University and school labs that teach mapping, navigation and pick-and-place keep asking us for a small indoor robot base that takes their own desktop arm. It has to move in any direction without turning first, so make it a mecanum wheel chassis with a single-board computer, a 2D laser scanner and a front camera on board. Plan on 1,000 a year, selling for under 900 dollars. We're a small maker of teaching robots: two people build each unit with hand tools and a bench press, and our moulder takes at most two side slides in a tool.

It carries 5 kg on top at 0.8 m/s or better and runs about three hours on a charge. Teachers should be able to add a second battery without tools, and to stow a few loose bits. Keep it within 370 x 260 mm, with the top no higher than 145 mm so that an arm still reaches the floor, and under 5 kg so that a student can carry it. Lab floors are hard but not flat: one wheel may stand 10 mm higher than the others, and all four must keep driving. With an arm fitted, the scanner still has to see at least 240 degrees round the front.

The arms bolt on with M4 screws in rectangles of 44 x 44, 35.5 x 44, 91 x 130, 129 x 92, 89 x 80 and 79 x 89.5 mm. Schools also want to plug in toy construction pins, 4.8 mm thick at a pitch of 8 mm. The arm draws up to 5 A at 11 to 12 V through an XT30 plug. USB, HDMI and network sockets must be reachable with the arm in place.

---

Positions are in mm from the middle of the body: X forward, Y left, heights from the floor.

**Loads on wheels and drives**

1. **Worst wheel.** The base weighs 4.18 kg, so 9.18 kg or 90 N loaded. With the payload on the rear arm mount (X −67.5), the rear axle carries 49 × 184.5/234 + 20 = 59 N. A load standing to one side can put nearly all of that on one wheel, so I size wheels and drives for 60 N.

2. **Drive torque.** Reaching 0.8 m/s in half a second takes 9.18 × 1.6 = 15 N, and drag at 5% of the weight adds 4.5 N. That is 0.2 N·m at each 80 mm wheel. The bought planetary gearmotor gives 0.29 N·m rated at 1.2 A, and 0.29 × 1.5/1.2 = 0.36 at the 1.5 A that the controller allows; the rest is for sideways driving, where the rollers waste more. At 255 rpm the wheel does π × 0.08 × 255/60 = 1.07 m/s. The gear is 16:1, because 19:1 would leave only some 0.75 m/s at 10 V, near the end of a charge.

**Seeing past the arm**

3. **Scanner under the deck.** Ahead of the arm, a scanner on top stands in the arm's way. Behind it, a base 130 wide at 100 mm hides 66 degrees straight ahead. So the scanner looks out through a 15.5 mm slot between body and deck. The stack sets the height: plate top 20, battery space 40, platform 3, posts 20 and scanner 31.5 make 114.5. The deck's ribs end 1 above that, and its top is at 129.5.

**Four wheels on an uneven floor**

4. **The front axle rocks.** A rigid frame lifts a wheel, and a mecanum base then drifts, because each wheel's slanting force must be balanced by the others. Four sprung drives need four guides. With 2 N/mm springs, 10 mm under one wheel shifts each spring by 2.5 mm, which takes 5 N from wheels that carry 10 N on an empty robot. One lengthwise pivot keeps the front wheels equally loaded and costs far less.

5. **Pivot and stop.** A 12 mm C45 pin, pressed into an aluminium block on the floor plate, carries the rocker's block on two flanged bushes. A 10 mm step across the 193 mm track needs 3 degrees. An 8 mm stop pin in a 10.4 mm hole, 17 above the pivot, allows 1.2/17, or 4 degrees.

6. **The price of it.** The body now stands on a triangle, only 22 mm wide each side of centre at the front arm mount. The body's own 3.1 kg helps: 22 + 3.1 × 48/5 = 52 mm. The full payload must stay within roughly 50 to 55 mm of the centre line, or the stop pin catches the body. The four larger arm patterns must move back: at X −45 the triangle is 96.5 × 162/234 = 67 mm wide each side, but the arm then reaches less far ahead; it must still reach the floor and leave the ports free.

**Frame and drives**

7. **Steel sheet.** Machined aluminium plates would be lighter, but the price aim rules them out and the mass limit allows steel. Both plates are 3 mm DC01. The floor plate is weakest beside the board opening, in two strips 12 wide: 40 N × 59 mm over 36 mm³ is 66 MPa, without help from the body. DC01 yields from 140; a load to one side can nearly double the stress, so the body's share has to be worked out.

8. **Motors in line with the wheels.** Two 53 mm motors on an axle leave 36 mm between them, enough for the 32 mm rocker block. The wheel hangs 21.5 mm beyond the start of the shaft's flat. With 9 N of side thrust at the floor (peak torque over the radius), 60 × 21.5 + 9 × 40 = 1,650 N·mm, about 87 MPa in the 6 mm shaft; C45 endures some 280 in rotating bending, or 140 with a notch factor of 2. Bent 2.5 mm brackets hold the gearboxes. Two dowels set each bracket square, one in a round hole and one in a slot, so that small pitch errors don't stop it going on.

**Wheels that come out of plain moulds**

9. **Nine rollers.** A 33.8 mm tyre at 45 degrees covers 40.4 degrees of the wheel, and nine rollers need 40. Eight would leave gaps.

10. **Two halves.** Each half has pockets open toward the other, so neither mould needs a slide, and closing the wheel traps the roller pins. At mid-span, 60 N on a 2.5 mm pin spanning 36.6 mm gives 360 MPa, which is why the pins are hardened. A brass hexagon coupling, 13 across flats, drives the wheel.

**Body, deck and power**

11. **Body in two shells.** The camera hole, the contact rivets' holes and the rear wall's openings face three ways. One shell would need three slides, so the tail is separate: two slides in the body's tool, one in the tail's.

12. **Deck.** It is ribbed ABS, 3 thick, with M4 inserts on all six rectangles and two pin grids. Four screws hold it to the roof behind the slot, and two posts in front. Two webs under the roof carry the posts' load back to the frame posts. A notch at the rear leaves the port shelf open from above.

13. **Battery.** One 11.1 V, 7 Ah pack holds 78 Wh; at an average 24 W that lasts 11.1 × 7/24 = 3.2 h, where 6.4 Ah would give only 2.96. The pack's voltage runs from 12.6 V when full to about 10 V near empty, so a converter on the control board feeds the arm at 11.5 V. The fuse behind it is rated at 7.5 A, as one of 5 A would carry the arm's 5 A only in peaks. Near empty, at 90% efficiency, the converter takes 5 × 11.5/(0.9 × 10) = 6.4 A. The controller limits the motors to 1.5 A each; with 1 A for electronics, the peak draw is 6 + 6.4 + 1 = 13.4 A on a 15 A path, where 2 A each would make 15.4. A second pack goes into the left drawer, whose spring contacts meet fixed rivets as it closes. The right drawer takes the loose bits; its back is closed, as small ones would slip through windows of 15 × 18 mm like the left one's.

14. **Boards from below.** Computer and control board stand on a floor hatch and drop out together. Every lead to them has a loop that lets the hatch down 80 mm. The front motor leads hang in a slack bow for the rocker, then pass through clips. The charger's plug has its own type, so it can't put 12.6 V on the light.

**Making**

- Shells, deck, drawers, wheel halves and wheel centres: moulded ABS, mostly with 0.6 degrees of draft.
- Rollers: TPE tyres moulded over flanged PA6 cores. Diffuser: moulded PC.
- Plates, hatch and brackets: laser-cut DC01, bent where needed, painted. Dowel holes are reamed in a jig.
- Pivot blocks: milled 6061-T6. Pivot pin: turned C45. Couplings: sawn and turned brass.
- Scanner platform: laser-cut acetal. Battery pads: die-cut foam. Control, port and light boards: FR4, etched and soldered.
- Bought: gearmotors, scanner, computer, camera, battery, arm converter, latches, bushes, roller pins, connectors and fasteners.

**Assembly**

1. Build each drive on its bracket. Press dowels and pins.
2. Screw the rear drives and pivot block to the floor plate.
3. Build the rocker aside, slide it on its pin and fit the washer.
4. Fit battery, platform and scanner.
5. Join the equipped shells, lower them over the frame and screw them from below.
6. Plug up the boards outside the opening and close the hatch.
7. Fit deck, wheels and drawers.

For service, the hatch opens with four screws; the deck comes off with the body in place.

**Check against the brief**

- Size: met; 333 long over the charging jack, 230 wide, top at 129.5.
- Mass: met, 4.18 kg, or 4.47 with a second pack.
- 5 kg payload: missed beyond roughly 50 to 55 mm from the centre line (decision 6). How far back the larger arm patterns can go has to be worked out from each arm's reach and footprint. A hard sideways start with a high load can also lift a rear wheel. The controller must cap sideways acceleration, which it doesn't yet; the value has to be worked out and tested with a tall arm. Deck sag is estimated at 0.9 mm, to be tested.
- Speed: met ahead; 1.07 m/s at the motors' rated 12 V, and 1.07 × 10/12 = 0.89 at 10 V, near the end of a charge. Missed on a diagonal, where only two wheels drive: 1.07/√2 = 0.76, and 0.63 at 10 V. A faster gear has to be worked out.
- Three hours: to be tested; 3.2 h leaves a reserve of 8%, which must also cover the loss in the arm's converter and the pack's ageing. The 24 W still needs a breakdown that includes the arm's average draw.
- One wheel 10 mm up: met, 3 degrees of 4.
- View: about 260 degrees, less some 7 degrees behind each front post, which shades laser and receiver in turn. That leaves 246 against 240, too close to call before it is measured; slimmer posts would add to it.
- Arm patterns: met in size, but the four larger must still move back; the 44 mm length is 43.7 here, which the arm's clearance holes take up.
- Pins: met, 4.9 mm holes at a pitch of 8. Ports: met if the arm's base ends within 51 mm behind the rear mount's middle, for plugs up to 9 mm thick; the USB and HDMI sockets stand only 10 mm apart, so thicker plugs get in each other's way. Beside a usual USB plug, 8 thick, the HDMI plug may be 2 × (10 − 4) = 12 thick.
- Arm supply: met; 5 A at 11.5 V over the whole charge (decision 13). At 5 A the converter gives off 57.5/0.9 − 57.5 = 6.4 W inside the body; its temperature has to be tested.
- Second battery without tools: met; a push opens the drawer, and the pack plugs in.
- Loose bits: met; the right drawer's closed back keeps small ones in too.
- Two slides a tool: met.
- Hand tools and bench press: not shown; the forces for clinch nuts and pivot pin have to be compared with the press.
- Price: not costed; parts, moulds and labour must be added up against 900 dollars before release. Sheet steel, a single pivot and slide-free wheel moulds serve it.

Other weak spots: the wheel lobes clear the floor by 1.9 mm, and by about 0.7 with the rocker on its stop, so deep carpet is out. The tyres' squash takes some of that and has to be tested at 60 N. The gearbox bearings must be tested under the overhung wheel. The four motor plugs are alike; they need matching labels on leads and board, which aren't in the model yet. There is no bumper or emergency stop, and both are missed; the power button cuts the drives. An emergency stop must halt wheels and arm without dropping the arm, and contact bumpers must halt the wheels. To be worked out are a place for the stop button beside any arm and below 145 mm, a way to halt each arm with its supply on, and bumpers whose travel covers the braking distance within 370 x 260 mm. The model that follows has no emergency stop, no bumpers, no arm patterns further back and no faster gear; all of them hold up its release.

design.py (build123d, millimetres) builds the pieces and their assembly, and ends with product, the parts list, where each made piece names the folder of its shop programs. Part 1 of 3:

FILE: design.py
"""Four-wheel mecanum mobile base with a lidar under its deck. X forward, Y left, Z up."""

from functools import cache
from itertools import combinations
from math import asin, cos, degrees, dist, radians, sin, sqrt, tan

from build123d import *


# Running gear
WHEELBASE = 234
TRACK = 193
WHEEL_R = 40
AXLE_X = WHEELBASE / 2
AXLE_Z = WHEEL_R

# Mouldings
DRAFT = 0.6
WALL = 2.5
RIB = 1.6
M4_INSERT_HOLE = 4.86  # at its mouth; the heat-set insert of 5 melts in
M3_INSERT_HOLE = 3.85  # for an insert of 4
M4_BOSS = 9.4
M3_BOSS = 8
TAPPING_PILOT = 2.3  # for 2.9 thread-forming screws
TAPPING_BOSS = 6.4
M4_CLEAR = 4.5
M3_CLEAR = 3.4
M3_SINK = 6.8
PITCH = {2: 0.4, 2.5: 0.45, 3: 0.5, 4: 0.7, 5: 0.8}  # metric coarse

# Body and tail shells
BODY_L = 331
BODY_W = 200
BODY_R = 51
BODY_Z = 18  # lower edge
SHOULDER_Z = 93.5
ROOF_Z = 99.5
CEILING_Z = ROOF_Z - WALL
ROOF_BEVEL = 44  # degrees from upright
LEDGE = 1.4  # rebate under the deck's skirt
SEAM_X = -115
SEAM_GAP = 0.3
SEAM_LEAN = 1
RAMP_X = -100
STEP_X = -150
SHELF_Z = 88.5
SHELF_W = 116
SHELF_SLOPE = 25  # its sides, degrees from upright
FRONT_ARCH = (119, 45, 46, 68)  # centre x, centre z, radius, height of its knee
REAR_ARCH = (-AXLE_X, 40.5, 44.5, 59)
ARCH_Y = 75
ARCH_FLARE = 10
ARCH_KNEE_R = 22
LIDAR_X = 68
LIDAR_HOLE = 68
CAMERA_Z = 72.5
CAMERA_HOLE = 8
CAMERA_BOSSES = [(142, -9), (142, 9)]
CAMERA_BOSS_Z = 88.5
FRAME_POSTS = [(x, s * y) for x in (57, -58) for y in (62, 82) for s in (-1, 1)]
FRAME_POST_L = 60
TONGUE_Y = 69
TONGUE_W = 10
TONGUE_Z = 88
TONGUE_DEEP = 9  # of its bosses
TONGUE_RIB = 14
TAIL_POSTS = [(-155.5, -38), (-155.5, 38)]
TAIL_POST_L = 55
TAIL_SCREWS = [(x, s * TONGUE_Y) for x in (-130, -144) for s in (-1, 1)]
TAIL_SCREW_WELL = 6.4
WEB_T = 2.4  # the two webs that carry the deck's front posts back to the frame, at their root
WEB_Z = (66, 80.5, 85)  # their lower edge ahead of the bays, over the bays and at the posts
WEB_KNEE_X = 85
POST_WELL = 6.6  # for the screws under the deck's front posts

# Bays and side boxes: drawers that a push latches and lets go
BAY_X = 4.7
BAY_W = 78
BAY_TOP_Z = 78.5
BAY_RIB = 2.9  # at its root
BAY_STOP = (7.5, 69)  # reach behind the box's corner, lower end z
RAIL = (33, 2)  # over each side of a box, level with the bay's top: from its middle, thickness at the root
RAIL_RUNGS_Y = (62, 82, 92)
BOX_W = 77.4  # at the top of its face
BOX_H = 59
BOX_RIM = (1, 20)  # sides and back rise behind the face, past the spare pack's top: height, lead-in in degrees
BOX_DEEP = {1: 51, -1: 44}  # by side
BOX_WALL = 1.6
BOX_FRONT = 1.8
BOX_BACK = 2.5
BOX_MARGIN = 0.3  # of the face round the sides
BOX_RUNNER = (2.4, 0.5, 35)  # width, height, from the middle
BOX_PUSH = 2.5  # to its stops; the latch trips at 1.2
BOX_NOTCH = (5, 5.5)  # width, height
BOX_WINDOW = (15, 18, 20, 41)  # width, height, from the middle, under the rim
STRIKER = (3.6, 4.6, 5, 4)  # neck and head widths, neck and head lengths
STRIKER_T = 2.4
LATCH = (10, 20, 7)  # width, length, height
LATCH_GAP = 3  # from the box's back
LATCH_EARS = [(-9.5, -13), (9.5, -13)]  # from the box's back
LATCH_EAR_T = 2
LATCH_ROOM = (8.4, 11.5, 3.6)  # for its jaws
CONTACT_PITCH = 42
CONTACT_Z = 70
CONTACT_NOSE = 3
CONTACT_HOLDER = (14, 7, 6)  # over its wings, diameter, length
CONTACT_GAP = 3  # what the plunger stands out in use
CONTACT_FREE = 4.5  # and when the box is out
CONTACT_TAB = (9, 65.5)  # width, lower end z
RIVET = (6, 1.2, 2.5)  # head diameter and height, shank
RIVET_HOLE = 2.6

# Port shelf and rear wall
BUTTON_AT = (-135.5, 45.5)
ARM_SOCKET_AT = (-135.5, 24.7)
HEADER_AT = (-135.5, 13.3)
USB_AT = [(-123.5, -15.5), (-133.5, -15.5)]
HDMI_AT = (-143.5, -15.5)
NETWORK_AT = (-134.5, -45.5)
SCREEN_INSERTS = [(-154.5, y) for y in (-22.5, 0, 22.5)]
SCREEN_BOSS_Z = 82.5
ARM_SOCKET = (10.2, 5.2)  # XT30
HEADER = (17.8, 5)  # 2 x 7 at 2.54
USB = (5.8, 13.2)
USB_MOUTH = (5.12, 12.5)  # USB A
USB_LIP = (0.5, 1)  # flare, height
HDMI = (5.6, 15)  # HDMI A
NETWORK = (16, 14.6)  # RJ45 keystone
COUPLER_JACK = 16.5  # its inner jack, under the shelf's top
PORT_PLAY = 0.8
PORT_H = 14
PANEL_HOLE = 12.2
LIGHT = (42, 10.5, 2)  # width, height, corner radius
LIGHT_Z = 52.3
JACK_Z = 32.5
JACK_FLATS = 11
JACK_TAGS = (0, -4, 4)  # centre pin, sleeve, switch
JACK_TAG_Z = -18.5
BUTTON_TABS = (-2.5, 2.5)
BUTTON_TAB_Z = -23
PORT_SCREWS = [(x, y) for x in (-121.5, -144) for y in (-30, 31.5)]

# Deck
DECK_L = 331
DECK_W = 202
DECK_R = 51
DECK_Z = 129.5
DECK_T = 3
DECK_BEVEL_Z = 118
DECK_BEVEL = 44  # degrees from upright
DECK_RIM_Z = 115
DECK_RIB = 1.8
DECK_RIB_Z = 115.5
SKIRT_X = -37.5
SKIRT_R = 16
SKIRT_GAP = 0.3
NOTCH_X = -118.5  # the front USB socket takes a plug 9 thick
NOTCH_W = 113
NOTCH_R = 12
NOTCH_Z = 120.5
WELLS = [(x, s * y) for x, y in ((-84, 76), (-52, 72)) for s in (-1, 1)]
WELL_D = 11
WELL_BOSS = 7  # under the roof's top
DECK_POST_X = 140
DECK_POST_Y = 72
DECK_POSTS = [(DECK_POST_X, -DECK_POST_Y), (DECK_POST_X, DECK_POST_Y)]
DECK_POST_L = 20
GRID_X = (-67.5, 63.5)
GRID = (4, 3)
GRID_PITCH = 8  # toy construction pins
GRID_HOLE = (4.9, 6.3, 0.9)  # bore, counterbore at both ends, its depth
GRID_DEEP = 7.8  # a Technic beam's width, behind which the pin's lip catches
GRID_PAD = (9, 2.6)  # round each hole, and the cores between them
ARM_HOLES = ([(x + d, y) for x in GRID_X for d in (-26, -17.7, 17.7, 26) for y in (-22, 22)]
             + [(x, y) for x in (14, 105) for y in (-65, 65)] + [(x, y) for x in (-13.5, 115.5) for y in (-46, 46)]
             + [(10, -40), (10, 40), (20, 40), (99, -40), (99, 40), (20, -49.5), (99, -49.5)])  # M4
EDGE_HOLES = [(x, y) for x in (-14.5, 5.5, 85, 105) for y in (-74, 74)]  # M4
FRONT_HOLES = [(142, -15), (142, 15)]  # M3
DECK_RIBS_Y = (-57.5, -31, 31, 57.5)
DECK_RIBS_X = (-105, -28, 28.5, 127)

# Wheels
ROLLERS = 9
ROLLER_ANGLE = 45
ROLLER_CIRCLE = 32.5
ROLLER_L = 36
ROLLER_END_R = 5.4
ROLLER_FLANGE = (9.4, 1.1)  # diameter, thickness
ROLLER_CORE_D = (7, 9.4)  # at its ends and its middle
ROLLER_PLAY = 0.3
PIN_D = 2.5
PIN_L = 42
PIN_PLAY = 0.2  # in the roller
PIN_SEATS = (2.44, 2.56)  # the inner half pinches each pin and holds it up, the outer half slips over them
PIN_ROOM = 42.3  # between both halves
PIN_FUNNEL = 6  # lead-in of the seats, degrees a side
LOBE_R = 4.5
LOBE_TIP_R = 38.1
LOBE_NOSE_Y = 36.7
LOBE_ROOT_R = 28.3
LOBE_Z = (14.3, 16.6, 17.5)  # inner face, start of the edge's bevel, outer face
WHEEL_RIM = (26.6, 25.2, 18.5)  # radius at its foot and its top, height
DRUM_R = 22.3  # inside
DRUM_WALL = 2
WHEEL_SCREW_CIRCLE = 15.5
WHEEL_BOSS_H = 10
WHEEL_PEG = (3, 8)  # diameter, length: they clock the halves before the pins meet their seats
HUB = (20, 14)  # diameter, height
HUB_GRIP = 0.06  # interference across the flats
SPOKES = 5
CENTRE_R = 22
CENTRE_Z = (13.3, 15, 18.2)  # underside, top of the web, face
CENTRE_BORE = 7.6
COUPLING_AF = 13
COUPLING_L = 19
COUPLING_SEAT = 11.5
COUPLING_NOSE = 5.6  # goes through the wheel and takes the screw's force
WHEEL_BORE = 5.7
WHEEL_NIP = 0.2  # by which the nose is shorter than the three moulded webs, so that the screw clamps thin ones too

# Frame
PLATE_T = 3
BRACKET_T = 2.5
HATCH_T = 1.2
BEND_R = 1.5
FLOOR_Z = 20  # top of the plates
UNDER_Z = FLOOR_Z - PLATE_T
PLATE_Y = 73.5  # outer face of the motor brackets
LEDGE_Y = 95.6  # the plate's ledges carry the side boxes
FLOOR_OUTLINE = [(98, 26), (68, 26), (68, 88), (48, LEDGE_Y), (36, LEDGE_Y), (36, 58), (-12, 58), (-27, 70), (-27, LEDGE_Y), (-39, LEDGE_Y), (-67, 88), (-67, PLATE_Y),
                 (-140, PLATE_Y), (-140, 46), (-162, 46), (-162, 30), (-140, 30)]  # left half
ROCKER_OUTLINE = [(160, 10), (152, 10), (152, 36), (136, 52), (136, PLATE_Y), (76, PLATE_Y), (76, 30), (102, 30)]  # left half; its nose backs the front wall, and a driver passes it to the deck's posts
PLATE_CORNER = 4
OPENING = (-51, 94, 92)  # centre x, length, width
PLUG_NOTCH = (-52.5, 57, 54)  # lets the computer's plugs through: centre x, length, reach to the right
SERVICE_DROP = 80  # every lead to the boards lets the hatch out so far
HATCH = (-47, 107, 114)  # centre x, length, width
HATCH_SCREWS = [(x, s * y) for x, y in ((-88, 51.5), (1.5, 40)) for s in (-1, 1)]
BRACKET_W = 38
BRACKET_FOOT = 36
BRACKET_SCREWS = [(x, y) for x in (-12, 12) for y in (45, 61)]  # from the axle and the centre line
CLINCH_HOLE = 5.4  # for an M4 clinch nut
BRACKET_EYE = (53, 9)  # from the centre line, diameter
DOWEL = (3, 6)  # two set each bracket and block square on its plate
DOWEL_PITCH = 24
DOWEL_SEATS = (2.97, 3.03)  # reamed: pressed into the plates, sliding in brackets and blocks
DOWEL_DRILL = 2.8
DOWEL_SLOT_L = 4  # the second dowel of each pair stands in a slot that points at the first
BRACKET_SLOT_W = 3.2  # laser-cut
BLOCK_SLOT_W = 3.06  # milled
DOWEL_LEAD = 0.3  # lead-in of the blocks' holes and slots

# Front rocker
PIVOT_Z = FLOOR_Z + 11
PIVOT_D = 12
PIVOT_COLLAR = 17.5
PIVOT_GAP = 6  # between the blocks
PIVOT_X = 100  # middle of that gap
PIVOT_SHANK = (12.03, 23)  # pressed into the pivot block: diameter, length
PIVOT_JOURNAL = 11.96
PIVOT_THREAD = (11, 14)  # tapped and drilled depths
PIVOT_END_PLAY = 0.15  # at each flange
BLOCK_W = 32
BLOCK_H = 36
PIVOT_BLOCK_L = 24
ROCKER_BLOCK_L = 28
BLOCK_SCREW_PITCH = (14, 24)
BLOCK_THREAD = (9, 12)  # tapped and drilled depths
BLOCK_DOWEL = (4, 5.5)  # reamed and drilled depths
BUSH = (14, 9, 20, 1)  # flanged composite bush in an H7 seat: outside, length, flange, wall
PIVOT_WASHER = (5.3, 20, 1.2)  # bore, outside, thickness
STOP_PIN = (8, 28)
STOP_SEAT = 7.97
STOP_HEIGHT = 17
STOP_HOLE = (10.4, 8)  # diameter, depth
STOP_REACH = 6  # into the wider hole
ROCK = 4  # degrees each way

# Gearmotors
MOTOR_D = 32
GEARBOX_L = 27
MOTOR_L = 53
MOTOR_PILOT = (14, 2)
MOTOR_SCREWS = [(x, y) for x in (-8.5, 8.5) for y in (-8.5, 8.5)]  # M3 on a circle of 24
SHAFT = (6, 5.5, 15)  # diameter, across the flat, length
SET_SCREW_AT = 5.5  # from the coupling's inner end
MOTOR_Y = PLATE_Y - BRACKET_T

# Battery, platform and lidar
BATTERY = (55.6, 68, 37.2)  # six 18650 cells, wrapped
BATTERY_X = 30
PAD = (46, 60, 2)  # squeezed by 30%
PLATFORM_T = 3
PLATFORM_POST_L = 40
PLATFORM_POSTS = [(x, s * y) for x, y in ((37, 38.5), (83, 21)) for s in (-1, 1)]
PLATFORM_OUTLINE = [(98, 33), (55, 44), (20, 44), (2, 30)]  # left half
PLATFORM_Z = FLOOR_Z + PLATFORM_POST_L
LIDAR_POST_L = 20
LIDAR_EARS = [(x, s * y) for x, y in ((23, 27), (-35, 21)) for s in (-1, 1)]  # from its axis
LIDAR_Z = PLATFORM_Z + PLATFORM_T + LIDAR_POST_L
LIDAR_HEAD = (60.5, 31.5)  # diameter, height over the ears' underside
LIDAR_MOTOR_X = -53
MOTOR_LEAD = 3  # six twisted wires
CLIP = (10, 1.2, 9.5, 14.5)  # P-clip: width, thickness, from the lead to the screw and to the legs' end

# Boards
BOARD_T = 1.6
BOARD_CORNER = 2
MOTOR_PLUG = (13.9, 4.5, 8)  # JST PH, 6 ways: length, width, mated height
SMALL_PLUG = (9.9, 4.5, 8)  # JST PH, 4 ways: the lidar's; leads with unlike pins have unlike plugs
LIGHT_PLUG = (7.9, 4.5, 8)  # JST PH, 3 ways
BUTTON_PLUG = (5.9, 4.5, 8)  # JST PH, 2 ways
CHARGER_PLUG = (7.4, 5.75, 9.8)  # JST XH, 2 ways
CHARGER_PITCH = 2.5
POWER_PLUG = (7.9, 8.5, 16.5)  # JST VH, 2 ways
PACK_PLUG_H = 19  # XT30, mated
POWER_PINS = (1.7, 3.96)  # hole, pitch
XT30_PINS = (1.8, 5)
FUSE_PINS = (1.78, 9.92, 3.4)  # holder of a mini blade fuse: hole, pitches
LEG_HOLE = 1.4  # for the shells of the USB and HDMI sockets
RIBBON_SOCKET = (5.6, 4, 2)  # depth, length beside its contacts, height
RIBBON_PITCH = 0.5
COMPUTER = (56, 85, 1.4)
COMPUTER_X = -52
COMPUTER_HOLES = [(COMPUTER_X + x, y) for x in (-24.5, 24.5) for y in (-19, 39)]  # M2.5 at 49 x 58
COMPUTER_POST_L = 8
COMPUTER_Z = UNDER_Z + COMPUTER_POST_L
GPIO_AT = (COMPUTER_X + 24.5, 10)  # 2 x 20 at 2.54
STACK_POST_L = 20
CONTROL_BOARD = (OPENING[0], 90, 88)  # centre x, length, width
CONTROL_Z = COMPUTER_Z + COMPUTER[2] + STACK_POST_L
MOTOR_PLUGS = {"front right": (-12, -15), "rear left": (-90, 34), "front left": (-12, 34), "rear right": (-90, -34)}
PACK_PLUGS = {"battery": (-13, -28.5), "spare": (-13, -39.3)}
ARM_PLUG_AT = (-88.5, 19)
ARM_CONVERTER = (34, 37, 10)  # length, width, height; in the middle of the control board, under the leads' loops
FUSES = {"battery": (-28, -28.5), "spare": (-28, -39.3), "arm": (-77.5, 31.3)}
SMALL_PLUGS = {"lidar": (-12, 1), "charger": (-90, -20), "light": (-90, -9), "button": (-90, 4)}
CONTROL_RIBBON_AT = (-60, 39)
PORT_BOARD = (-148, -100, -36.5, 36)  # x0, x1, y0, y1
PORT_RIBBONS = {"hdmi": (-105, -4.5), "io": (-105, 12.5)}  # 20 ways
USB_RIBBONS = [(-105, -30), (-105, -18.5)]  # 10 ways
PORT_POWER_AT = (-114, 27)  # the back of its lying plug
COMPUTER_PORTS = {"network": (17.75, 16, 21, 13.5), "usb 3": (-1, 13.2, 17.5, 16), "usb 2": (-19, 13.2, 17.5, 16)}  # from its middle, width, depth, height
COMPUTER_PORT_Y = -44.5
COMPUTER_VIDEO_AT = (COMPUTER_X - 29, 16.5)
COMPUTER_CAMERA_AT = (COMPUTER_X - 16.5, -4)
NETWORK_PLUG = (11.7, 7, 9)  # RJ45: width, height, length in its jack
USB_PLUG = (12, 4.5, 9)  # USB A
VIDEO_PLUG = (5.8, 2.2, 5)  # HDMI D
PLUG_HEAD = 7
PLUG_GRIP = 0.06  # of the sockets' springs
LIGHT_BOARD = (62, 14)
LIGHT_SCREWS = [(-27, 0), (27, 0)]
LIGHT_BOSS = (5, 8.5)  # diameter, depth behind the wall
DIFFUSER_FLANGE = (62, 16, 1.5)
CAMERA_SCREWS = [(x, y) for x in (-10.5, 10.5) for y in (-12.5, 0)]  # M2, from the lens
CAMERA_BRACKET = (30, 156.5, 136, 55)  # width, front face x, rear end x, lower end z
CAMERA_T = 2
CAMERA_WINDOW = 13

SIDES = (-1, 1)
LOW = (Align.CENTER, Align.CENTER, Align.MIN)
HIGH = (Align.CENTER, Align.CENTER, Align.MAX)


def lean(height, angle=DRAFT):
    return height * tan(radians(angle))


def polar(radius, angle):
    return radius * cos(radians(angle)), radius * sin(radians(angle))


def drafted(sketch, wide_z, narrow_z, angle=DRAFT):
    """The sketch stands at wide_z and narrows by the draft angle toward narrow_z."""
    solids = [Solid.extrude_taper(face, (0, 0, abs(narrow_z - wide_z)), angle) for face in sketch.faces()]
    return [(solid if narrow_z > wide_z else solid.mirror(Plane.XY)).moved(Pos(0, 0, wide_z)) for solid in solids]


def pillars(places, diameter, wide_z, narrow_z, angle=DRAFT):
    """Round bosses or cored holes with draft."""
    height = abs(narrow_z - wide_z)
    planes = [Plane((x, y, wide_z), z_dir=(0, 0, narrow_z - wide_z)) for x, y in places]
    if not angle:
        return [Solid.make_cylinder(diameter / 2, height, plane) for plane in planes]
    return [Solid.make_cone(diameter / 2, diameter / 2 - lean(height, angle), height, plane) for plane in planes]


def bores(places, diameter, from_z, to_z):
    return pillars(places, diameter, from_z, to_z, 0)


def walls(spans, wide_z, narrow_z, angle=DRAFT):
    """Ribs with draft, each given by (x0, x1, y0, y1) at its root."""
    return [solid for x0, x1, y0, y1 in spans for solid in drafted(Face.make_rect(abs(x1 - x0), abs(y1 - y0)).moved(Pos((x0 + x1) / 2, (y0 + y1) / 2)), wide_z, narrow_z, angle)]


def bevelled_block(length, width, radius, foot_z, bevel_z, top_z, bevel):
    """A rounded block with drafted sides and a bevel round its top."""
    shrink = lean(bevel_z - foot_z)
    with BuildPart() as block:
        with BuildSketch(mode=Mode.PRIVATE) as foot:
            RectangleRounded(length, width, radius)
        add(drafted(foot.sketch, foot_z, bevel_z))
        with BuildSketch(mode=Mode.PRIVATE) as shoulder:
            RectangleRounded(length - 2 * shrink, width - 2 * shrink, radius - shrink)
        add(drafted(shoulder.sketch, bevel_z, top_z, bevel))
    return block.part


# ---------------------------------------------------------------- body

@cache
def hull(inset=0):
    """The outside of both shells, or the room that lies inset inside it."""
    shoulder_z = SHOULDER_Z - 0.8 * inset
    foot_z = BODY_Z - 2 * inset
    grow = lean(BODY_Z - foot_z) - inset
    with BuildPart() as block:
        add(bevelled_block(BODY_L + 2 * grow, BODY_W + 2 * grow, BODY_R + grow, foot_z, shoulder_z, ROOF_Z - inset, ROOF_BEVEL))
        with BuildSketch(Plane.XZ):  # the roof falls to the tail in a ramp and a step
            Polygon((-BODY_L, SHELF_Z - inset), (STEP_X + inset - 0.2, SHELF_Z - inset), (STEP_X + inset + 0.2, SHOULDER_Z - inset - 0.1),
                    (SEAM_X + 2 + 0.2 * inset, SHOULDER_Z - inset - 0.1), (RAMP_X + 0.2 * inset, ROOF_Z - inset + 0.1), (RAMP_X, DECK_Z), (-BODY_L, DECK_Z), align=None)
        extrude(amount=BODY_W, both=True, mode=Mode.SUBTRACT)
        with BuildPart(mode=Mode.SUBTRACT):  # port shelf
            with BuildSketch(Plane.YZ):
                half, rise = SHELF_W / 2 + 0.65 * inset, 20
                Polygon((-half, SHELF_Z - inset), (half, SHELF_Z - inset), (half + lean(rise, SHELF_SLOPE), SHELF_Z - inset + rise), (-half - lean(rise, SHELF_SLOPE), SHELF_Z - inset + rise), align=None)
            extrude(amount=-BODY_L)
            with BuildSketch(Plane.XZ):
                foot = SEAM_X + 1.5 + 0.35 * inset
                Polygon((-BODY_L, 0), (foot - 12, 0), (foot - 12, SHELF_Z - inset - 9), (foot + 24, SHELF_Z - inset + 18), (-BODY_L, SHELF_Z - inset + 18), align=None)
            extrude(amount=BODY_W, both=True, mode=Mode.INTERSECT)
    return block.part


@cache
def arch(centre_x, centre_z, radius, knee_z):
    """The room of both wheels of an axle: round above, flared at the body's lower edge."""
    way = 1 if centre_x > 0 else -1
    low = BODY_Z - 0.2
    with BuildPart() as room:
        with BuildSketch(Plane.XZ) as side:
            inner, outer = polar(radius, 177), polar(radius, 12)
            inner_foot = inner[0] - lean(centre_z + inner[1] - low, 3)
            place = lambda x, z: (centre_x + way * x, z)
            with BuildLine():
                ThreePointArc(place(inner[0], centre_z + inner[1]), place(0, centre_z + radius), place(outer[0], centre_z + outer[1]))
                Polyline(place(outer[0], centre_z + outer[1]), place(outer[0] + lean(centre_z + outer[1], 12), 0), place(inner_foot - 2 * ARCH_FLARE, 0),
                         place(inner_foot - 2 * ARCH_FLARE, low), place(inner_foot, low), place(inner[0], centre_z + inner[1]))
            make_face()
            fillet(side.vertices().sort_by_distance(place(inner_foot, low))[0], ARCH_FLARE)
        extrude(amount=-BODY_W)
        with BuildSketch(Plane.YZ) as end:
            foot = ARCH_Y - lean(knee_z - low, 1.5)
            Polygon((foot - 2 * ARCH_FLARE, 0), (BODY_W, 0), (BODY_W, knee_z + 48), (ARCH_Y + 40, knee_z + 48), (ARCH_Y, knee_z), (foot, low), (foot - 2 * ARCH_FLARE, low), align=None)
            fillet(end.vertices().sort_by_distance((foot, low))[0], ARCH_FLARE)
            fillet(end.vertices().sort_by_distance((ARCH_Y, knee_z))[0], ARCH_KNEE_R)
        extrude(amount=BODY_L, both=True, mode=Mode.INTERSECT)
    return [room.part, room.part.mirror(Plane.XZ)]


def bay_openings():
    spread = lean(BAY_TOP_Z)
    return walls([(BAY_X - BAY_W / 2 - spread, BAY_X + BAY_W / 2 + spread, s * (BODY_W / 2 - 8), s * BODY_W) for s in SIDES], 0, BAY_TOP_Z)


def seam_side(way):
    """All that lies ahead of the seam (way 1) or behind it (way -1)."""
    x = lambda z: SEAM_X + way * (SEAM_GAP / 2 + lean(z - 80, SEAM_LEAN))
    with BuildPart() as side:
        with BuildSketch(Plane.XZ):
            Polygon((x(-40), -40), (way * BODY_L, -40), (way * BODY_L, 150), (x(150), 150), align=None)
        extrude(amount=BODY_W, both=True)
    return side.part


BOX_TOP_Z = BODY_Z + BOX_H
BOX_BACK_Y = {s: BODY_W / 2 - lean(BOX_H) - BOX_DEEP[s] for s in SIDES}  # at its rim
STRIKER_Z = BOX_TOP_Z - STRIKER_T / 2
LATCH_TOP_Z = STRIKER_Z + LATCH[2] / 2
LATCH_BOSSES = [(BAY_X + x, s * (BOX_BACK_Y[s] + y)) for s in SIDES for x, y in LATCH_EARS]
CONTACT_X = [BAY_X + s * CONTACT_PITCH / 2 for s in SIDES]
TAB_Y = BOX_BACK_Y[1] + lean(BOX_TOP_Z - CONTACT_Z) - CONTACT_GAP - RIVET[1]  # under the rivet's head
ROOT_Z = CEILING_Z + 0.5
TAB_T = BAY_RIB - 2 * lean(ROOT_Z - CONTACT_Z)
TAIL_POST_Z = FLOOR_Z + TAIL_POST_L
POST_TOP_Z = FLOOR_Z + FRAME_POST_L
POST_SEAT_Z = CEILING_Z - 0.5
REAR_WALL = Plane((-BODY_L / 2, 0, BODY_Z), x_dir=(0, -1, 0), z_dir=(-cos(radians(DRAFT)), 0, sin(radians(DRAFT))))


def camera_hole(length):
    return Solid.make_cone(CAMERA_HOLE / 2 - lean(4), CAMERA_HOLE / 2 + lean(length), length + 4, Plane((BODY_L / 2 - 4, 0, CAMERA_Z), z_dir=(1, 0, 0)))


def rivet_holes(diameter, from_y, to_y):
    return [Solid.make_cylinder(diameter / 2, to_y - from_y, Plane((x, from_y, CONTACT_Z), z_dir=(0, 1, 0))) for x in CONTACT_X]


def webs():
    """Each runs from the rear frame posts over a bay to the front wall, and is deepest at the front frame posts."""
    deep_z, bay_z, post_z = WEB_Z
    rear_x, bay_x, well_x = min(x for x, y in FRAME_POSTS), BAY_X + BAY_W / 2 + BAY_RIB / 2, DECK_POST_X - POST_WELL
    with BuildPart() as pair:
        add(walls([(rear_x, BODY_L / 2, y - WEB_T / 2, y + WEB_T / 2) for x, y in DECK_POSTS], ROOT_Z, deep_z))
        with BuildSketch(Plane.XZ):
            Polygon((-BODY_L, 0), (BODY_L, 0), (BODY_L, post_z + 0.5), (well_x, post_z + 0.5), (WEB_KNEE_X, deep_z), (bay_x, deep_z), (bay_x, bay_z), (-BODY_L, bay_z), align=None)
        extrude(amount=BODY_W, both=True, mode=Mode.SUBTRACT)
        add(pillars(DECK_POSTS, POST_WELL + 3.6, ROOT_Z, post_z))
    return pair.part


def box_rails():
    """Cored rails over both rims of each box keep it from tipping: a rib over its back wall, and rungs to the bay's wall."""
    across, thick = RAIL
    with BuildPart() as rails:
        for s in SIDES:
            for way in SIDES:
                rib, wall = BAY_X + way * across, BAY_X + way * (BAY_W + BAY_RIB) / 2
                add(walls([(rib - thick / 2, rib + thick / 2, s * (BOX_BACK_Y[s] - BOX_PUSH - BAY_RIB / 2), s * BODY_W / 2)], ROOT_Z, BAY_TOP_Z))
                add(walls([(rib, wall, s * y - thick / 2, s * y + thick / 2) for y in RAIL_RUNGS_Y], ROOT_Z, BAY_TOP_Z))
        add(hull(WALL / 2), mode=Mode.INTERSECT)
    return rails.part


def make_body_shell():
    root = ROOT_Z
    with BuildPart() as inside:
        for s in SIDES:  # bay walls, each with a stop behind the box's corner
            stop = BOX_BACK_Y[s] - BOX_PUSH + lean(root - BOX_TOP_Z)
            for way in SIDES:
                face = BAY_X + way * (BAY_W / 2 + 0.1)
                add(walls([(face, face + way * BAY_RIB, s * (stop - 0.6), s * BODY_W / 2)], root, FLOOR_Z + 0.5))
                add(walls([(face - way * BAY_STOP[0], face + way * BAY_RIB, s * (stop - BAY_RIB), s * stop)], root, BAY_STOP[1]))
        tab = TAB_Y + lean(root - CONTACT_Z)  # ribbed tabs for the spare pack's contacts
        add(walls([(x - CONTACT_TAB[0] / 2, x + CONTACT_TAB[0] / 2, tab - BAY_RIB, tab) for x in CONTACT_X], root, CONTACT_TAB[1]))
        add(walls([(x - RIB / 2, x + RIB / 2, tab - 11, tab - 1) for x in CONTACT_X], root, CONTACT_Z + 5))
        add(pillars(FRAME_POSTS, M4_BOSS, root, POST_TOP_Z))
        add(pillars(WELLS, M4_BOSS, root, ROOF_Z - WELL_BOSS))
        add(pillars(CAMERA_BOSSES, TAPPING_BOSS, root, CAMERA_BOSS_Z))
        add(pillars(LATCH_BOSSES, TAPPING_BOSS, root, LATCH_TOP_Z))
        ties = [(x - RIB / 2, x + RIB / 2, y, y * 1.25) for x, y in FRAME_POSTS if abs(y) > ARCH_Y]
        ties += [(x - RIB / 2, x + RIB / 2, -ARCH_Y - 7, ARCH_Y + 7) for x, y in FRAME_POSTS if y > ARCH_Y and x < 0]
        add(walls(ties, root, POST_TOP_Z + 8))  # ribs that tie the post bosses to roof and walls
        add(walls([(x - WEB_T / 2, x + WEB_T / 2, y + y / abs(y) * 3, y + y / abs(y) * 17) for x, y in FRAME_POSTS if abs(y) < ARCH_Y], root, POST_TOP_Z + 0.3))  # and to the webs
        add(webs())
        add(walls([(SEAM_X - 3, WELLS[0][0] - 8, s * TONGUE_Y - 1.1, s * TONGUE_Y + 1.1) for s in SIDES], root, TONGUE_Z - TONGUE_RIB))
        add(hull(WALL / 2), mode=Mode.INTERSECT)
    with BuildPart() as shell:
        add(hull())
        with BuildSketch(Plane.XY.offset(SHOULDER_Z - 0.1)):  # rebate for the deck's skirt
            with Locations(*[(SKIRT_X + 0.5, s * BODY_W / 2) for s in SIDES]):
                Rectangle(100, 2 * (LEDGE + lean(SHOULDER_Z - BODY_Z)), align=(Align.MAX, Align.CENTER))
        extrude(amount=4, mode=Mode.SUBTRACT)
        add(hull(WALL), mode=Mode.SUBTRACT)
        add(inside.part)
        add([*arch(*FRONT_ARCH), *arch(*REAR_ARCH), *bay_openings()], mode=Mode.SUBTRACT)
        add(box_rails())
        add(walls([(SEAM_X - 3, SEAM_X + WALL, s * TONGUE_Y - TONGUE_W / 2, s * TONGUE_Y + TONGUE_W / 2) for s in SIDES], SHOULDER_Z - 1, TONGUE_Z - WALL))  # roots of the tongues
        add(seam_side(1), mode=Mode.INTERSECT)
        tip = min(x for x, y in TAIL_SCREWS)  # two tongues carry the tail shell
        add(walls([(tip - TAPPING_BOSS / 2 - 0.1, SEAM_X + 1.5, s * TONGUE_Y - TONGUE_W / 2 + 0.3, s * TONGUE_Y + TONGUE_W / 2 - 0.3) for s in SIDES], TONGUE_Z, TONGUE_Z - WALL + 0.2))
        add(walls([(tip, SEAM_X + 1.5, s * TONGUE_Y - 0.9, s * TONGUE_Y + 0.9) for s in SIDES], TONGUE_Z - 1, TONGUE_Z - TONGUE_DEEP + 0.5))
        add(walls([(max(x for x, y in TAIL_SCREWS) + TAPPING_BOSS / 2 + 0.5, SEAM_X + 2, s * TONGUE_Y - 1.1, s * TONGUE_Y + 1.1) for s in SIDES], TONGUE_Z - 1, TONGUE_Z - TONGUE_RIB + 0.5))
        add(pillars(TAIL_SCREWS, TAPPING_BOSS, TONGUE_Z - 1, TONGUE_Z - TONGUE_DEEP))
        add(pillars(TAIL_SCREWS, TAPPING_PILOT, TONGUE_Z, TONGUE_Z - TONGUE_DEEP), mode=Mode.SUBTRACT)
        add(bores([(LIDAR_X, 0)], LIDAR_HOLE, ROOF_Z, CEILING_Z), mode=Mode.SUBTRACT)
        add(camera_hole(2), mode=Mode.SUBTRACT)
        add(pillars(WELLS, M4_INSERT_HOLE, ROOF_Z, ROOF_Z - WELL_BOSS), mode=Mode.SUBTRACT)
        add(pillars(DECK_POSTS, POST_WELL, WEB_Z[2], POST_SEAT_Z) + bores(DECK_POSTS, M3_CLEAR, ROOF_Z, POST_SEAT_Z), mode=Mode.SUBTRACT)
        add(pillars(FRAME_POSTS, M4_INSERT_HOLE, POST_TOP_Z, CEILING_Z), mode=Mode.SUBTRACT)
        add(pillars(CAMERA_BOSSES, TAPPING_PILOT, CAMERA_BOSS_Z, root), mode=Mode.SUBTRACT)
        add(pillars(LATCH_BOSSES, TAPPING_PILOT, LATCH_TOP_Z, CEILING_Z), mode=Mode.SUBTRACT)
        add(rivet_holes(RIVET_HOLE, TAB_Y - BAY_RIB, TAB_Y + 1), mode=Mode.SUBTRACT)
    return shell.part


PORT_BOARD_Z = SHELF_Z - PORT_H  # its top face


def hdmi_outline(play=0):
    deep, wide = HDMI[0] + play, HDMI[1] + play
    with BuildSketch() as outline:
        Rectangle(deep, wide)
        chamfer(outline.vertices().group_by(Axis.X)[-1], 2)
    return outline.sketch


def shelf_openings():
    with BuildSketch() as openings:
        with Locations(BUTTON_AT):
            Circle(PANEL_HOLE / 2)
        for places, size in (([ARM_SOCKET_AT], ARM_SOCKET), ([HEADER_AT], HEADER), (USB_AT, [size + 2 * USB_LIP[0] for size in USB])):
            with Locations(*places):
                RectangleRounded(size[0] + PORT_PLAY, size[1] + PORT_PLAY, 0.5)
        with Locations(HDMI_AT):
            add(hdmi_outline(PORT_PLAY))
        with Locations(NETWORK_AT):
            Rectangle(NETWORK[0] + 0.2, NETWORK[1] + 0.2)
    return openings.sketch


def jack_hole(grow):
    """Two flats keep the jack from turning."""
    with BuildSketch() as hole:
        Circle(PANEL_HOLE / 2 + grow)
        Rectangle(2 * PANEL_HOLE, JACK_FLATS + 0.2 + 2 * grow, mode=Mode.INTERSECT)
    return hole.sketch


def rear_openings(length):
    """The light's window and the jack's hole, from inside the rear wall to length outside it."""
    with BuildSketch() as openings:
        with Locations((0, LIGHT_Z)):
            RectangleRounded(LIGHT[0] + 2 * lean(length, 1), LIGHT[1] + 2 * lean(length, 1), LIGHT[2] + lean(length, 1))
        with Locations((0, JACK_Z)):
            add(jack_hole(lean(length + WALL + 1, 1)))
    return [solid.moved(Location(Plane((-BODY_L / 2, 0, 0), x_dir=(0, -1, 0), z_dir=(-1, 0, 0)))) for solid in drafted(openings.sketch, length, -WALL - 1, 1)]


def make_tail_shell():
    under = SHELF_Z - WALL
    with BuildPart() as shell:
        add(hull())
        add(hull(WALL), mode=Mode.SUBTRACT)
        add(pillars(TAIL_SCREWS, TAIL_SCREW_WELL + 3.6, SHOULDER_Z - 1, TONGUE_Z))
        add(pillars(SCREEN_INSERTS, M3_BOSS, under + 0.5, SCREEN_BOSS_Z))
        add(pillars(PORT_SCREWS, TAPPING_BOSS, under + 0.5, PORT_BOARD_Z))
        add(pillars(TAIL_POSTS, M4_BOSS, under + 0.5, TAIL_POST_Z))
        add(arch(*REAR_ARCH), mode=Mode.SUBTRACT)
        add(seam_side(-1), mode=Mode.INTERSECT)
        add(pillars(TAIL_SCREWS, TAIL_SCREW_WELL, SHOULDER_Z, TONGUE_Z + WALL, 1), mode=Mode.SUBTRACT)
        add(bores(TAIL_SCREWS, M3_CLEAR, TONGUE_Z, SHOULDER_Z), mode=Mode.SUBTRACT)
        add(pillars(SCREEN_INSERTS, M3_INSERT_HOLE, SHELF_Z, SCREEN_BOSS_Z), mode=Mode.SUBTRACT)
        add(pillars(PORT_SCREWS, TAPPING_PILOT, PORT_BOARD_Z, under - 0.5), mode=Mode.SUBTRACT)
        add(pillars(TAIL_POSTS, M4_INSERT_HOLE, TAIL_POST_Z, under), mode=Mode.SUBTRACT)
        extrude(shelf_openings().moved(Pos(0, 0, under)), amount=WALL, mode=Mode.SUBTRACT)
        add(rear_openings(1), mode=Mode.SUBTRACT)
    return shell.part


# ---------------------------------------------------------------- deck

@cache
def deck_block(inset=0):
    """The deck's outside, or the room that lies inset inside it."""
    foot_z = SHELF_Z - 8
    grow = lean(8) - inset * WALL / DECK_T
    return bevelled_block(DECK_L + 2 * grow, DECK_W + 2 * grow, DECK_R + grow, foot_z, DECK_BEVEL_Z - 0.5 * inset, DECK_Z - inset, DECK_BEVEL)


def below_deck():
    """All that lies under the deck's lower edge: rim, skirt and the skirt's step."""
    with BuildPart() as room:
        with BuildSketch(Plane.XZ) as side:
            skirt_z, step_z, front = SHOULDER_Z + SKIRT_GAP, SHELF_Z + SKIRT_GAP, SKIRT_X + lean(DECK_RIM_Z - SHOULDER_Z, 3)
            Polygon((-BODY_L, 0), (BODY_L, 0), (BODY_L, DECK_RIM_Z), (front, DECK_RIM_Z), (SKIRT_X, skirt_z), (STEP_X - 0.2, skirt_z), (STEP_X - 0.6, step_z), (-BODY_L, step_z), align=None)
            fillet(side.vertices().sort_by_distance((front, DECK_RIM_Z))[0], SKIRT_R)
        extrude(amount=DECK_W, both=True)
    return room.part


def notch(grow, wide_z, narrow_z):
    with BuildSketch() as outline:
        with Locations((NOTCH_X + grow, 0)):
            RectangleRounded(100, NOTCH_W + 2 * grow, NOTCH_R + grow, align=(Align.MAX, Align.CENTER))
    return drafted(outline.sketch, wide_z, narrow_z)


def grid(columns, rows):
    return [(x + place.position.X, place.position.Y) for x in GRID_X for place in GridLocations(GRID_PITCH, GRID_PITCH, columns, rows).local_locations]


def make_deck():
    under = DECK_Z - DECK_T
    root = under + 0.5
    pins, between, pad_z = grid(*GRID), grid(GRID[0] - 1, GRID[1] - 1), DECK_Z - GRID_DEEP
    with BuildPart() as inside:
        add(walls([(-DECK_L / 2 if abs(y) < NOTCH_W / 2 else NOTCH_X + NOTCH_R, DECK_L / 2, y - DECK_RIB / 2, y + DECK_RIB / 2) for y in DECK_RIBS_Y], root, DECK_RIB_Z))
        add(walls([(x - DECK_RIB / 2, x + DECK_RIB / 2, -DECK_W / 2, DECK_W / 2) for x in DECK_RIBS_X], root, DECK_RIB_Z))
        with BuildSketch(Plane.XZ):  # the ribs rise behind the notch's lip
            Polygon((-DECK_L, DECK_RIB_Z), (WELLS[0][0], DECK_RIB_Z), (DECK_RIBS_X[0] + DECK_RIB, NOTCH_Z + 0.5), (-DECK_L, NOTCH_Z + 0.5), align=None)
        extrude(amount=DECK_W, both=True, mode=Mode.SUBTRACT)
        add(notch(WALL, root, NOTCH_Z))
        add(deck_block(DECK_T / 2), mode=Mode.INTERSECT)
    with BuildPart() as deck:
        add(deck_block())
        add(deck_block(DECK_T), mode=Mode.SUBTRACT)
        add(below_deck(), mode=Mode.SUBTRACT)
        add(inside.part)
        add(pillars(ARM_HOLES + EDGE_HOLES, M4_BOSS, root, under - 6))
        close = [(a, b) for a, b in combinations(sorted(ARM_HOLES + EDGE_HOLES), 2) if M4_BOSS - 0.5 < dist(a, b) < M4_BOSS + 1]
        add(walls([(a[0] - 2, b[0] + 2, a[1] - 2, b[1] + 2) for a, b in close], root, under - 5.5))  # webs between bosses that nearly touch
        add(pillars(FRONT_HOLES, M3_BOSS, root, under - 5))
        add(pillars(DECK_POSTS, M3_BOSS, root, ROOF_Z + DECK_POST_L))
        add(pillars(WELLS, WELL_D + 4, root, ROOF_Z, 1))
        add(pillars(pins, GRID_PAD[0], root, pad_z) + pillars(between, GRID_PITCH, root, pad_z))
        add(pillars(between, GRID_PAD[1], pad_z, under), mode=Mode.SUBTRACT)
        add(notch(0, DECK_Z, SHELF_Z), mode=Mode.SUBTRACT)
        add(pillars(WELLS, WELL_D, DECK_Z, ROOF_Z + WALL, 1), mode=Mode.SUBTRACT)
        add(bores(WELLS, M4_CLEAR, ROOF_Z, DECK_Z), mode=Mode.SUBTRACT)
        add(pillars(ARM_HOLES, M4_INSERT_HOLE, under - 6, under) + bores(ARM_HOLES, M4_CLEAR, under, DECK_Z), mode=Mode.SUBTRACT)
        add(pillars(EDGE_HOLES, M4_INSERT_HOLE, DECK_Z, DECK_Z - 7) + bores(EDGE_HOLES, M4_CLEAR, under - 6, DECK_Z - 7), mode=Mode.SUBTRACT)
        add(pillars(FRONT_HOLES, M3_INSERT_HOLE, under - 5, under) + bores(FRONT_HOLES, M3_CLEAR, under, DECK_Z), mode=Mode.SUBTRACT)
        add(pillars(DECK_POSTS, M3_INSERT_HOLE, ROOF_Z + DECK_POST_L, root), mode=Mode.SUBTRACT)
        with Locations(*[(x, y, DECK_Z) for x, y in pins]):
            CounterBoreHole(GRID_HOLE[0] / 2, GRID_HOLE[1] / 2, GRID_HOLE[2], GRID_DEEP)
        add(bores(pins, GRID_HOLE[1], pad_z, pad_z + GRID_HOLE[2]), mode=Mode.SUBTRACT)
    return deck.part


# ---------------------------------------------------------------- side boxes (y outward, z up, the lower edge of the face on the origin)

BOX_FLOOR_Z = FLOOR_Z - BODY_Z + BOX_RUNNER[1]  # its underside


def box_back(side):
    return BOX_BACK_Y[side] - BODY_W / 2


def box_face(thickness, reach=0):
    """The slab of the box's face, which leans with the body's side, and reach beyond it."""
    with BuildPart() as slab:
        with BuildSketch(Plane.YZ):
            low, high = -6, BOX_H + 6
            Polygon((reach - lean(low), low), (reach - lean(high), high), (-thickness - lean(high), high), (-thickness - lean(low), low), align=None)
        extrude(amount=BOX_W / 2 + 6, both=True)
    return slab.part


def box_outline(side, share):
    """What lies inside that share of the walls, at the top of the face."""
    front, back = -lean(BOX_H) - max(share * BOX_FRONT, 0.3), box_back(side) + share * BOX_BACK
    with BuildSketch() as outline:
        with Locations((0, back)):
            Rectangle(BOX_W - 2 * BOX_MARGIN - 2 * share * BOX_WALL, front - back, align=(Align.CENTER, Align.MIN))
        fillet(outline.vertices().group_by(Axis.Y)[0], 2.2 - 0.8 * share)
    return outline.sketch


def box_room(side, share=1):
    return drafted(box_outline(side, share), BOX_H, BOX_FLOOR_Z + share * BOX_WALL)


def box_rim(side):
    """It runs under the rails, and ends behind the body's wall."""
    height, lead_in = BOX_RIM
    with BuildSketch() as rim:
        add(box_outline(side, 0))
        add(box_outline(side, 1), mode=Mode.SUBTRACT)
        Rectangle(BOX_W, 2 * (lean(BOX_H) + WALL), mode=Mode.SUBTRACT)
    return drafted(rim.sketch, BOX_H, BOX_H + height, lead_in)

def box_back_openings(side, length):
    """Windows and contact holes, from inside the back wall to length behind it."""
    wide, high, across, down = BOX_WINDOW
    with BuildSketch() as openings:
        with Locations(*[(s * across, BOX_H - down) for s in SIDES]):
            RectangleRounded(wide + 2 * lean(length, 1), high + 2 * lean(length, 1), 1.5 + lean(length, 1))
    pins = drafted(openings.sketch, length, -BOX_BACK - 1.5, 1)
    pins += bores([(s * CONTACT_PITCH / 2, CONTACT_Z - BODY_Z) for s in SIDES], CONTACT_NOSE + 0.3, length, -BOX_BACK - 1)
    return [pin.moved(Location(Plane.XZ.offset(-box_back(side)))) for pin in pins]


def box_notch():
    with BuildPart() as cut:
        with BuildSketch(Plane.XZ):
            with Locations((0, BOX_H)):
                SlotOverall(2 * BOX_NOTCH[1], BOX_NOTCH[0], rotation=90)
        extrude(amount=BOX_FRONT + 1.5)
    return cut.part


def side_box(side):
    neck, head, neck_l, head_l = STRIKER
    back = box_back(side)
    with BuildPart() as box:
        with BuildSketch(Plane.XZ):
            top, foot = BOX_W / 2, BOX_W / 2 + lean(BOX_H)
            Polygon((-foot, 0), (foot, 0), (top, BOX_H), (-top, BOX_H), align=None)
        extrude(amount=2 * BOX_FRONT)
        add(box_face(BOX_FRONT), mode=Mode.INTERSECT)
        add(box_room(side, 0))
        with BuildSketch(Plane.XY.offset(BOX_H)):  # striker for the latch
            half = [(neck / 2, 1), (neck / 2, -neck_l), (head / 2, -neck_l), (head / 2, -neck_l - 1), (neck / 2 - 0.6, -neck_l - head_l)]
            Polygon(*[(-x, back + y) for x, y in half], *[(x, back + y) for x, y in reversed(half)], align=None)
        extrude(amount=-STRIKER_T)
        wide, high, across = BOX_RUNNER
        with BuildSketch(Plane.YZ.offset(-wide / 2)):  # with a lead-in at the back
            Polygon((back + 2.5, BOX_FLOOR_Z), (back + 5, BOX_FLOOR_Z - high), (-1, BOX_FLOOR_Z - high), (-1, BOX_FLOOR_Z), align=None)
        rail = extrude(amount=wide, mode=Mode.PRIVATE)
        with Locations(*[(s * across, 0) for s in SIDES]):
            add(rail)
        add(box_room(side), mode=Mode.SUBTRACT)
        add(box_rim(side))
        if side > 0:
            add(box_back_openings(side, 1), mode=Mode.SUBTRACT)
        else:  # its closed back keeps small bits in
            add(box_notch(), mode=Mode.SUBTRACT)
    return box.part


def make_battery_box():
    return side_box(1)


def make_notched_box():
    return side_box(-1)


# ---------------------------------------------------------------- wheels (z outward along the axle, the first roller on +y)

LOBE_FACE = ROLLER_L / 2 + ROLLER_PLAY  # from the roller's middle, along its axis
ROLLER_PLANE = Plane((0, ROLLER_CIRCLE, 0), x_dir=(0, 1, 0), z_dir=(cos(radians(ROLLER_ANGLE)), 0, sin(radians(ROLLER_ANGLE))))
ROLLER_TURNS = [Rot(0, 0, -360 * k / ROLLERS) for k in range(ROLLERS)]
WHEEL_SCREWS = [polar(WHEEL_SCREW_CIRCLE, 90 + 120 * k) for k in range(3)]
WHEEL_PEGS = [polar(WHEEL_SCREW_CIRCLE, 30 + 120 * k) for k in range(3)]


@cache
def lobe_outline():
    """Nine lobes: each has a steep round side toward its roller and a ramp down to the next."""
    x = LOBE_FACE * cos(radians(ROLLER_ANGLE))
    nose = LOBE_R * cos(radians(ROLLER_ANGLE))
    root = polar(LOBE_ROOT_R - 1, 70.5)
    corners = [root, (x - nose + 0.3, LOBE_NOSE_Y), polar(LOBE_TIP_R + 0.5, 59.5)]
    with BuildSketch() as outline:
        Polygon(*[Vector(*corner).rotate(Axis.Z, -360 * k / ROLLERS) for k in range(ROLLERS) for corner in corners][::-1], align=None)
        for corner, radius in zip(corners, (1.3, 3.6, 7)):
            fillet([v for v in outline.vertices() if abs(Vector(v).length - Vector(*corner).length) < 0.001], radius)
    return outline.sketch


@cache
def wheel_dish(seat):
    """Lobed plate and drum, common to both halves of a wheel."""
    inner_z, bevel_z, face_z = LOBE_Z
    with BuildPart() as lug:  # the thick end of a lobe, square to its roller
        with BuildSketch(ROLLER_PLANE.offset(LOBE_FACE)):
            Circle(LOBE_R)
            Rectangle(2 * LOBE_R, 2 * LOBE_R, align=(Align.CENTER, Align.MIN))
        extrude(amount=9)
    with BuildPart() as relief:  # room for the roller's end
        with BuildSketch(ROLLER_PLANE.offset(LOBE_FACE)):
            Circle(ROLLER_END_R + 0.6)
        extrude(amount=-8)
    end = ROLLER_PLANE.offset(PIN_ROOM / 2).origin
    mouth = seat / 2 + lean(LOBE_R, PIN_FUNNEL)
    with BuildSketch() as shaft:  # the funnel's end stands along the axle
        with Locations((end.X + seat / 2 * sin(radians(ROLLER_ANGLE)) + lean(face_z), end.Y - 0.5)):
            RectangleRounded(12, 2 * mouth + 1.2 + 2 * lean(face_z), 1.4, align=(Align.MAX, Align.CENTER))
    with BuildPart() as pocket:  # holds the pin's end, and opens in a funnel toward the other half
        with BuildSketch(ROLLER_PLANE.offset(LOBE_FACE - 3)):
            Circle(seat / 2)
            Polygon((-seat / 2, 0), (-seat / 2, -0.5), (-mouth, -0.5 - LOBE_R), (mouth, -0.5 - LOBE_R), (seat / 2, -0.5), (seat / 2, 0), align=None)
        extrude(amount=PIN_ROOM / 2 - LOBE_FACE + 3)
        add(drafted(shaft.sketch, 0, face_z), mode=Mode.INTERSECT)
    with BuildPart() as dish:
        with Locations((0, 0, inner_z)):
            Cylinder(WHEEL_R + 1, face_z - inner_z, align=LOW)
        add([lug.part.moved(turn) for turn in ROLLER_TURNS])
        with BuildPart(mode=Mode.INTERSECT):
            add(drafted(lobe_outline(), bevel_z, 9, 1))
            add(drafted(lobe_outline(), bevel_z, face_z, 35))
        add([relief.part.moved(turn) for turn in ROLLER_TURNS], mode=Mode.SUBTRACT)
        add([pocket.part.moved(turn) for turn in ROLLER_TURNS], mode=Mode.SUBTRACT)
        foot_r, top_r, rim_z = WHEEL_RIM
        with BuildSketch(Plane.XZ):
            outside = DRUM_R + DRUM_WALL
            Polygon((0, 0), (outside - 0.8, 0), (outside - lean(inner_z, 1), 0.6), (outside, inner_z), (outside, face_z), (foot_r, face_z), (top_r, rim_z), (0, rim_z), align=None)
        revolve(axis=Axis.Z)
        with BuildSketch(Plane.XZ) as hollow:
            Polygon((0, DRUM_WALL), (DRUM_R - lean(rim_z - DRUM_WALL, 1), DRUM_WALL), (DRUM_R, rim_z - 0.5), (DRUM_R + 0.5, rim_z), (0, rim_z), align=None)
            fillet(hollow.vertices().group_by(Axis.Y)[0].sort_by(Axis.X)[-1], 1)
        revolve(axis=Axis.Z, mode=Mode.SUBTRACT)
        add(bores([(0, 0)], WHEEL_BORE, 0, DRUM_WALL), mode=Mode.SUBTRACT)
    return dish.part


def make_outer_half_right():
    with BuildPart() as half:
        add(wheel_dish(PIN_SEATS[1]))
        add(pillars(WHEEL_SCREWS, TAPPING_BOSS, DRUM_WALL, WHEEL_BOSS_H, 1))
        add(pillars(WHEEL_SCREWS, TAPPING_PILOT, 0, WHEEL_BOSS_H), mode=Mode.SUBTRACT)
        add(bores(WHEEL_PEGS, WHEEL_PEG[0] + 0.1, 0, DRUM_WALL), mode=Mode.SUBTRACT)
    return half.part


def make_inner_half_right():
    with BuildSketch() as socket:  # the wheel screw draws its tapered floor end tight on the coupling's flats
        RegularPolygon((COUPLING_AF - HUB_GRIP) / 2 + lean(HUB[1] - DRUM_WALL), 6, major_radius=False)
    with BuildPart() as half:
        add(wheel_dish(PIN_SEATS[0]))
        add(pillars([(0, 0)], HUB[0], DRUM_WALL, HUB[1], 1))
        add([rib.moved(Rot(0, 0, 30 + 120 * k)) for k in range(3) for rib in walls([(HUB[0] / 2 - 1.5, DRUM_R + 0.8, -RIB / 2, RIB / 2)], DRUM_WALL - 0.5, WHEEL_BOSS_H)])
        add(drafted(socket.sketch, HUB[1], DRUM_WALL), mode=Mode.SUBTRACT)
        add(pillars([(0, 0)], COUPLING_AF + 3.2, HUB[1], HUB[1] - 1.4, 45), mode=Mode.SUBTRACT)  # lead-in
        add(pillars(WHEEL_PEGS, WHEEL_PEG[0], 0, 1 - WHEEL_PEG[1]) + pillars(WHEEL_PEGS, WHEEL_PEG[0] - 2 * lean(WHEEL_PEG[1] - 1), 1 - WHEEL_PEG[1], -WHEEL_PEG[1], 30))
        add(bores(WHEEL_SCREWS, M3_CLEAR, 0, DRUM_WALL), mode=Mode.SUBTRACT)
    return half.part


def left_hand(piece):
    with BuildPart() as mirrored:
        add(piece)
        mirror(about=Plane.YZ, mode=Mode.REPLACE)
    return mirrored.part


def make_outer_half_left():
    return left_hand(make_outer_half_right())


def make_inner_half_left():
    return left_hand(make_inner_half_right())


def make_wheel_centre():
    under_z, web_z, face_z = CENTRE_Z
    rim_r = CENTRE_R - 1.8
    between = 180 / SPOKES
    with BuildSketch() as window:  # between two spokes
        Polygon((1.4, 0), (26, -11), (26, 11), align=None)
        fillet(window.vertices().sort_by(Axis.X)[0], 3.6)
        Circle(rim_r, mode=Mode.INTERSECT)
        fillet(window.vertices().group_by(Axis.X)[-1], 1)
    with BuildSketch() as gaps:  # the web behind it has a scalloped rim and an open middle
        Circle(10.6)
        with Locations((25.4, 0)):
            Circle(8.6)
        add(offset(window.sketch, -0.3, mode=Mode.PRIVATE), mode=Mode.INTERSECT)
    with BuildSketch() as fork:  # the slot that forks a spoke
        Polygon((9.6, 0), (rim_r - 0.4, -2.7), (rim_r - 0.4, 2.7), align=None)
        fillet(fork.vertices(), 0.6)
    with BuildPart() as centre:
        with BuildSketch(Plane.XZ):
            cup_r = CENTRE_BORE / 2 + 1.8
            Polygon((WHEEL_BORE / 2, DRUM_WALL), (cup_r - 0.2, DRUM_WALL), (cup_r, under_z), (CENTRE_R, under_z), (CENTRE_R - 0.1, face_z - 0.5), (CENTRE_R - 0.6, face_z), (rim_r - 1, face_z),
                    (11, face_z - 1.2), (CENTRE_BORE / 2 + 0.1, face_z - 1.2), (CENTRE_BORE / 2 - 0.1, 2 * DRUM_WALL), (WHEEL_BORE / 2, 2 * DRUM_WALL), align=None)
        revolve(axis=Axis.Z)
        turns = [Rot(0, 0, 2 * between * k) for k in range(SPOKES)]
        add([cut.moved(turn * Rot(0, 0, between)) for turn in turns for cut in drafted(window.sketch, face_z, web_z, 3)], mode=Mode.SUBTRACT)
        for turn in turns:
            extrude(gaps.sketch.moved(turn * Rot(0, 0, between) * Pos(0, 0, under_z)), amount=web_z - under_z, mode=Mode.SUBTRACT)
        add([cut.moved(turn) for turn in turns for cut in drafted(fork.sketch, face_z, under_z, 1)], mode=Mode.SUBTRACT)
        add(pillars([polar(8.6, 2 * between * k) for k in range(SPOKES)], 2.2, face_z - 1.2, face_z - 0.6, 30))  # mock wheel nuts
    return centre.part


def core_barrel():
    """The part of the core that the tyre grips."""
    half = ROLLER_L / 2 - ROLLER_FLANGE[1]
    with BuildSketch() as barrel:
        with BuildLine():
            ThreePointArc((ROLLER_CORE_D[0] / 2, -half), (ROLLER_CORE_D[1] / 2, 0), (ROLLER_CORE_D[0] / 2, half))
            Polyline((ROLLER_CORE_D[0] / 2, half), (0, half), (0, -half), (ROLLER_CORE_D[0] / 2, -half))
        make_face()
    return barrel.sketch


def make_roller_core():
    with BuildPart() as core:
        with BuildSketch(Plane.XZ):
            add(core_barrel())
            with Locations(*[(0, s * (ROLLER_L - ROLLER_FLANGE[1]) / 2) for s in SIDES]):
                Rectangle(ROLLER_FLANGE[0] / 2, ROLLER_FLANGE[1], align=(Align.MIN, Align.CENTER))
            bore = (PIN_D + PIN_PLAY) / 2
            Polygon((0, -ROLLER_L / 2), (bore + 0.3, -ROLLER_L / 2), (bore, 0.3 - ROLLER_L / 2), (bore, ROLLER_L / 2 - 0.3), (bore + 0.3, ROLLER_L / 2), (0, ROLLER_L / 2), align=None, mode=Mode.SUBTRACT)
        revolve(axis=Axis.Z)
    return core.part


def make_roller_tyre():
    half = ROLLER_L / 2 - ROLLER_FLANGE[1]
    with BuildPart() as tyre:
        with BuildSketch(Plane.XZ):
            with BuildLine():
                ThreePointArc((ROLLER_END_R, -half), (WHEEL_R - ROLLER_CIRCLE, 0), (ROLLER_END_R, half))
                Polyline((ROLLER_END_R, half), (0, half), (0, -half), (ROLLER_END_R, -half))
            make_face()
            add(core_barrel(), mode=Mode.SUBTRACT)
        revolve(axis=Axis.Z)
    return tyre.part


COUPLING_TIP = COUPLING_L + 3 * DRUM_WALL - WHEEL_NIP
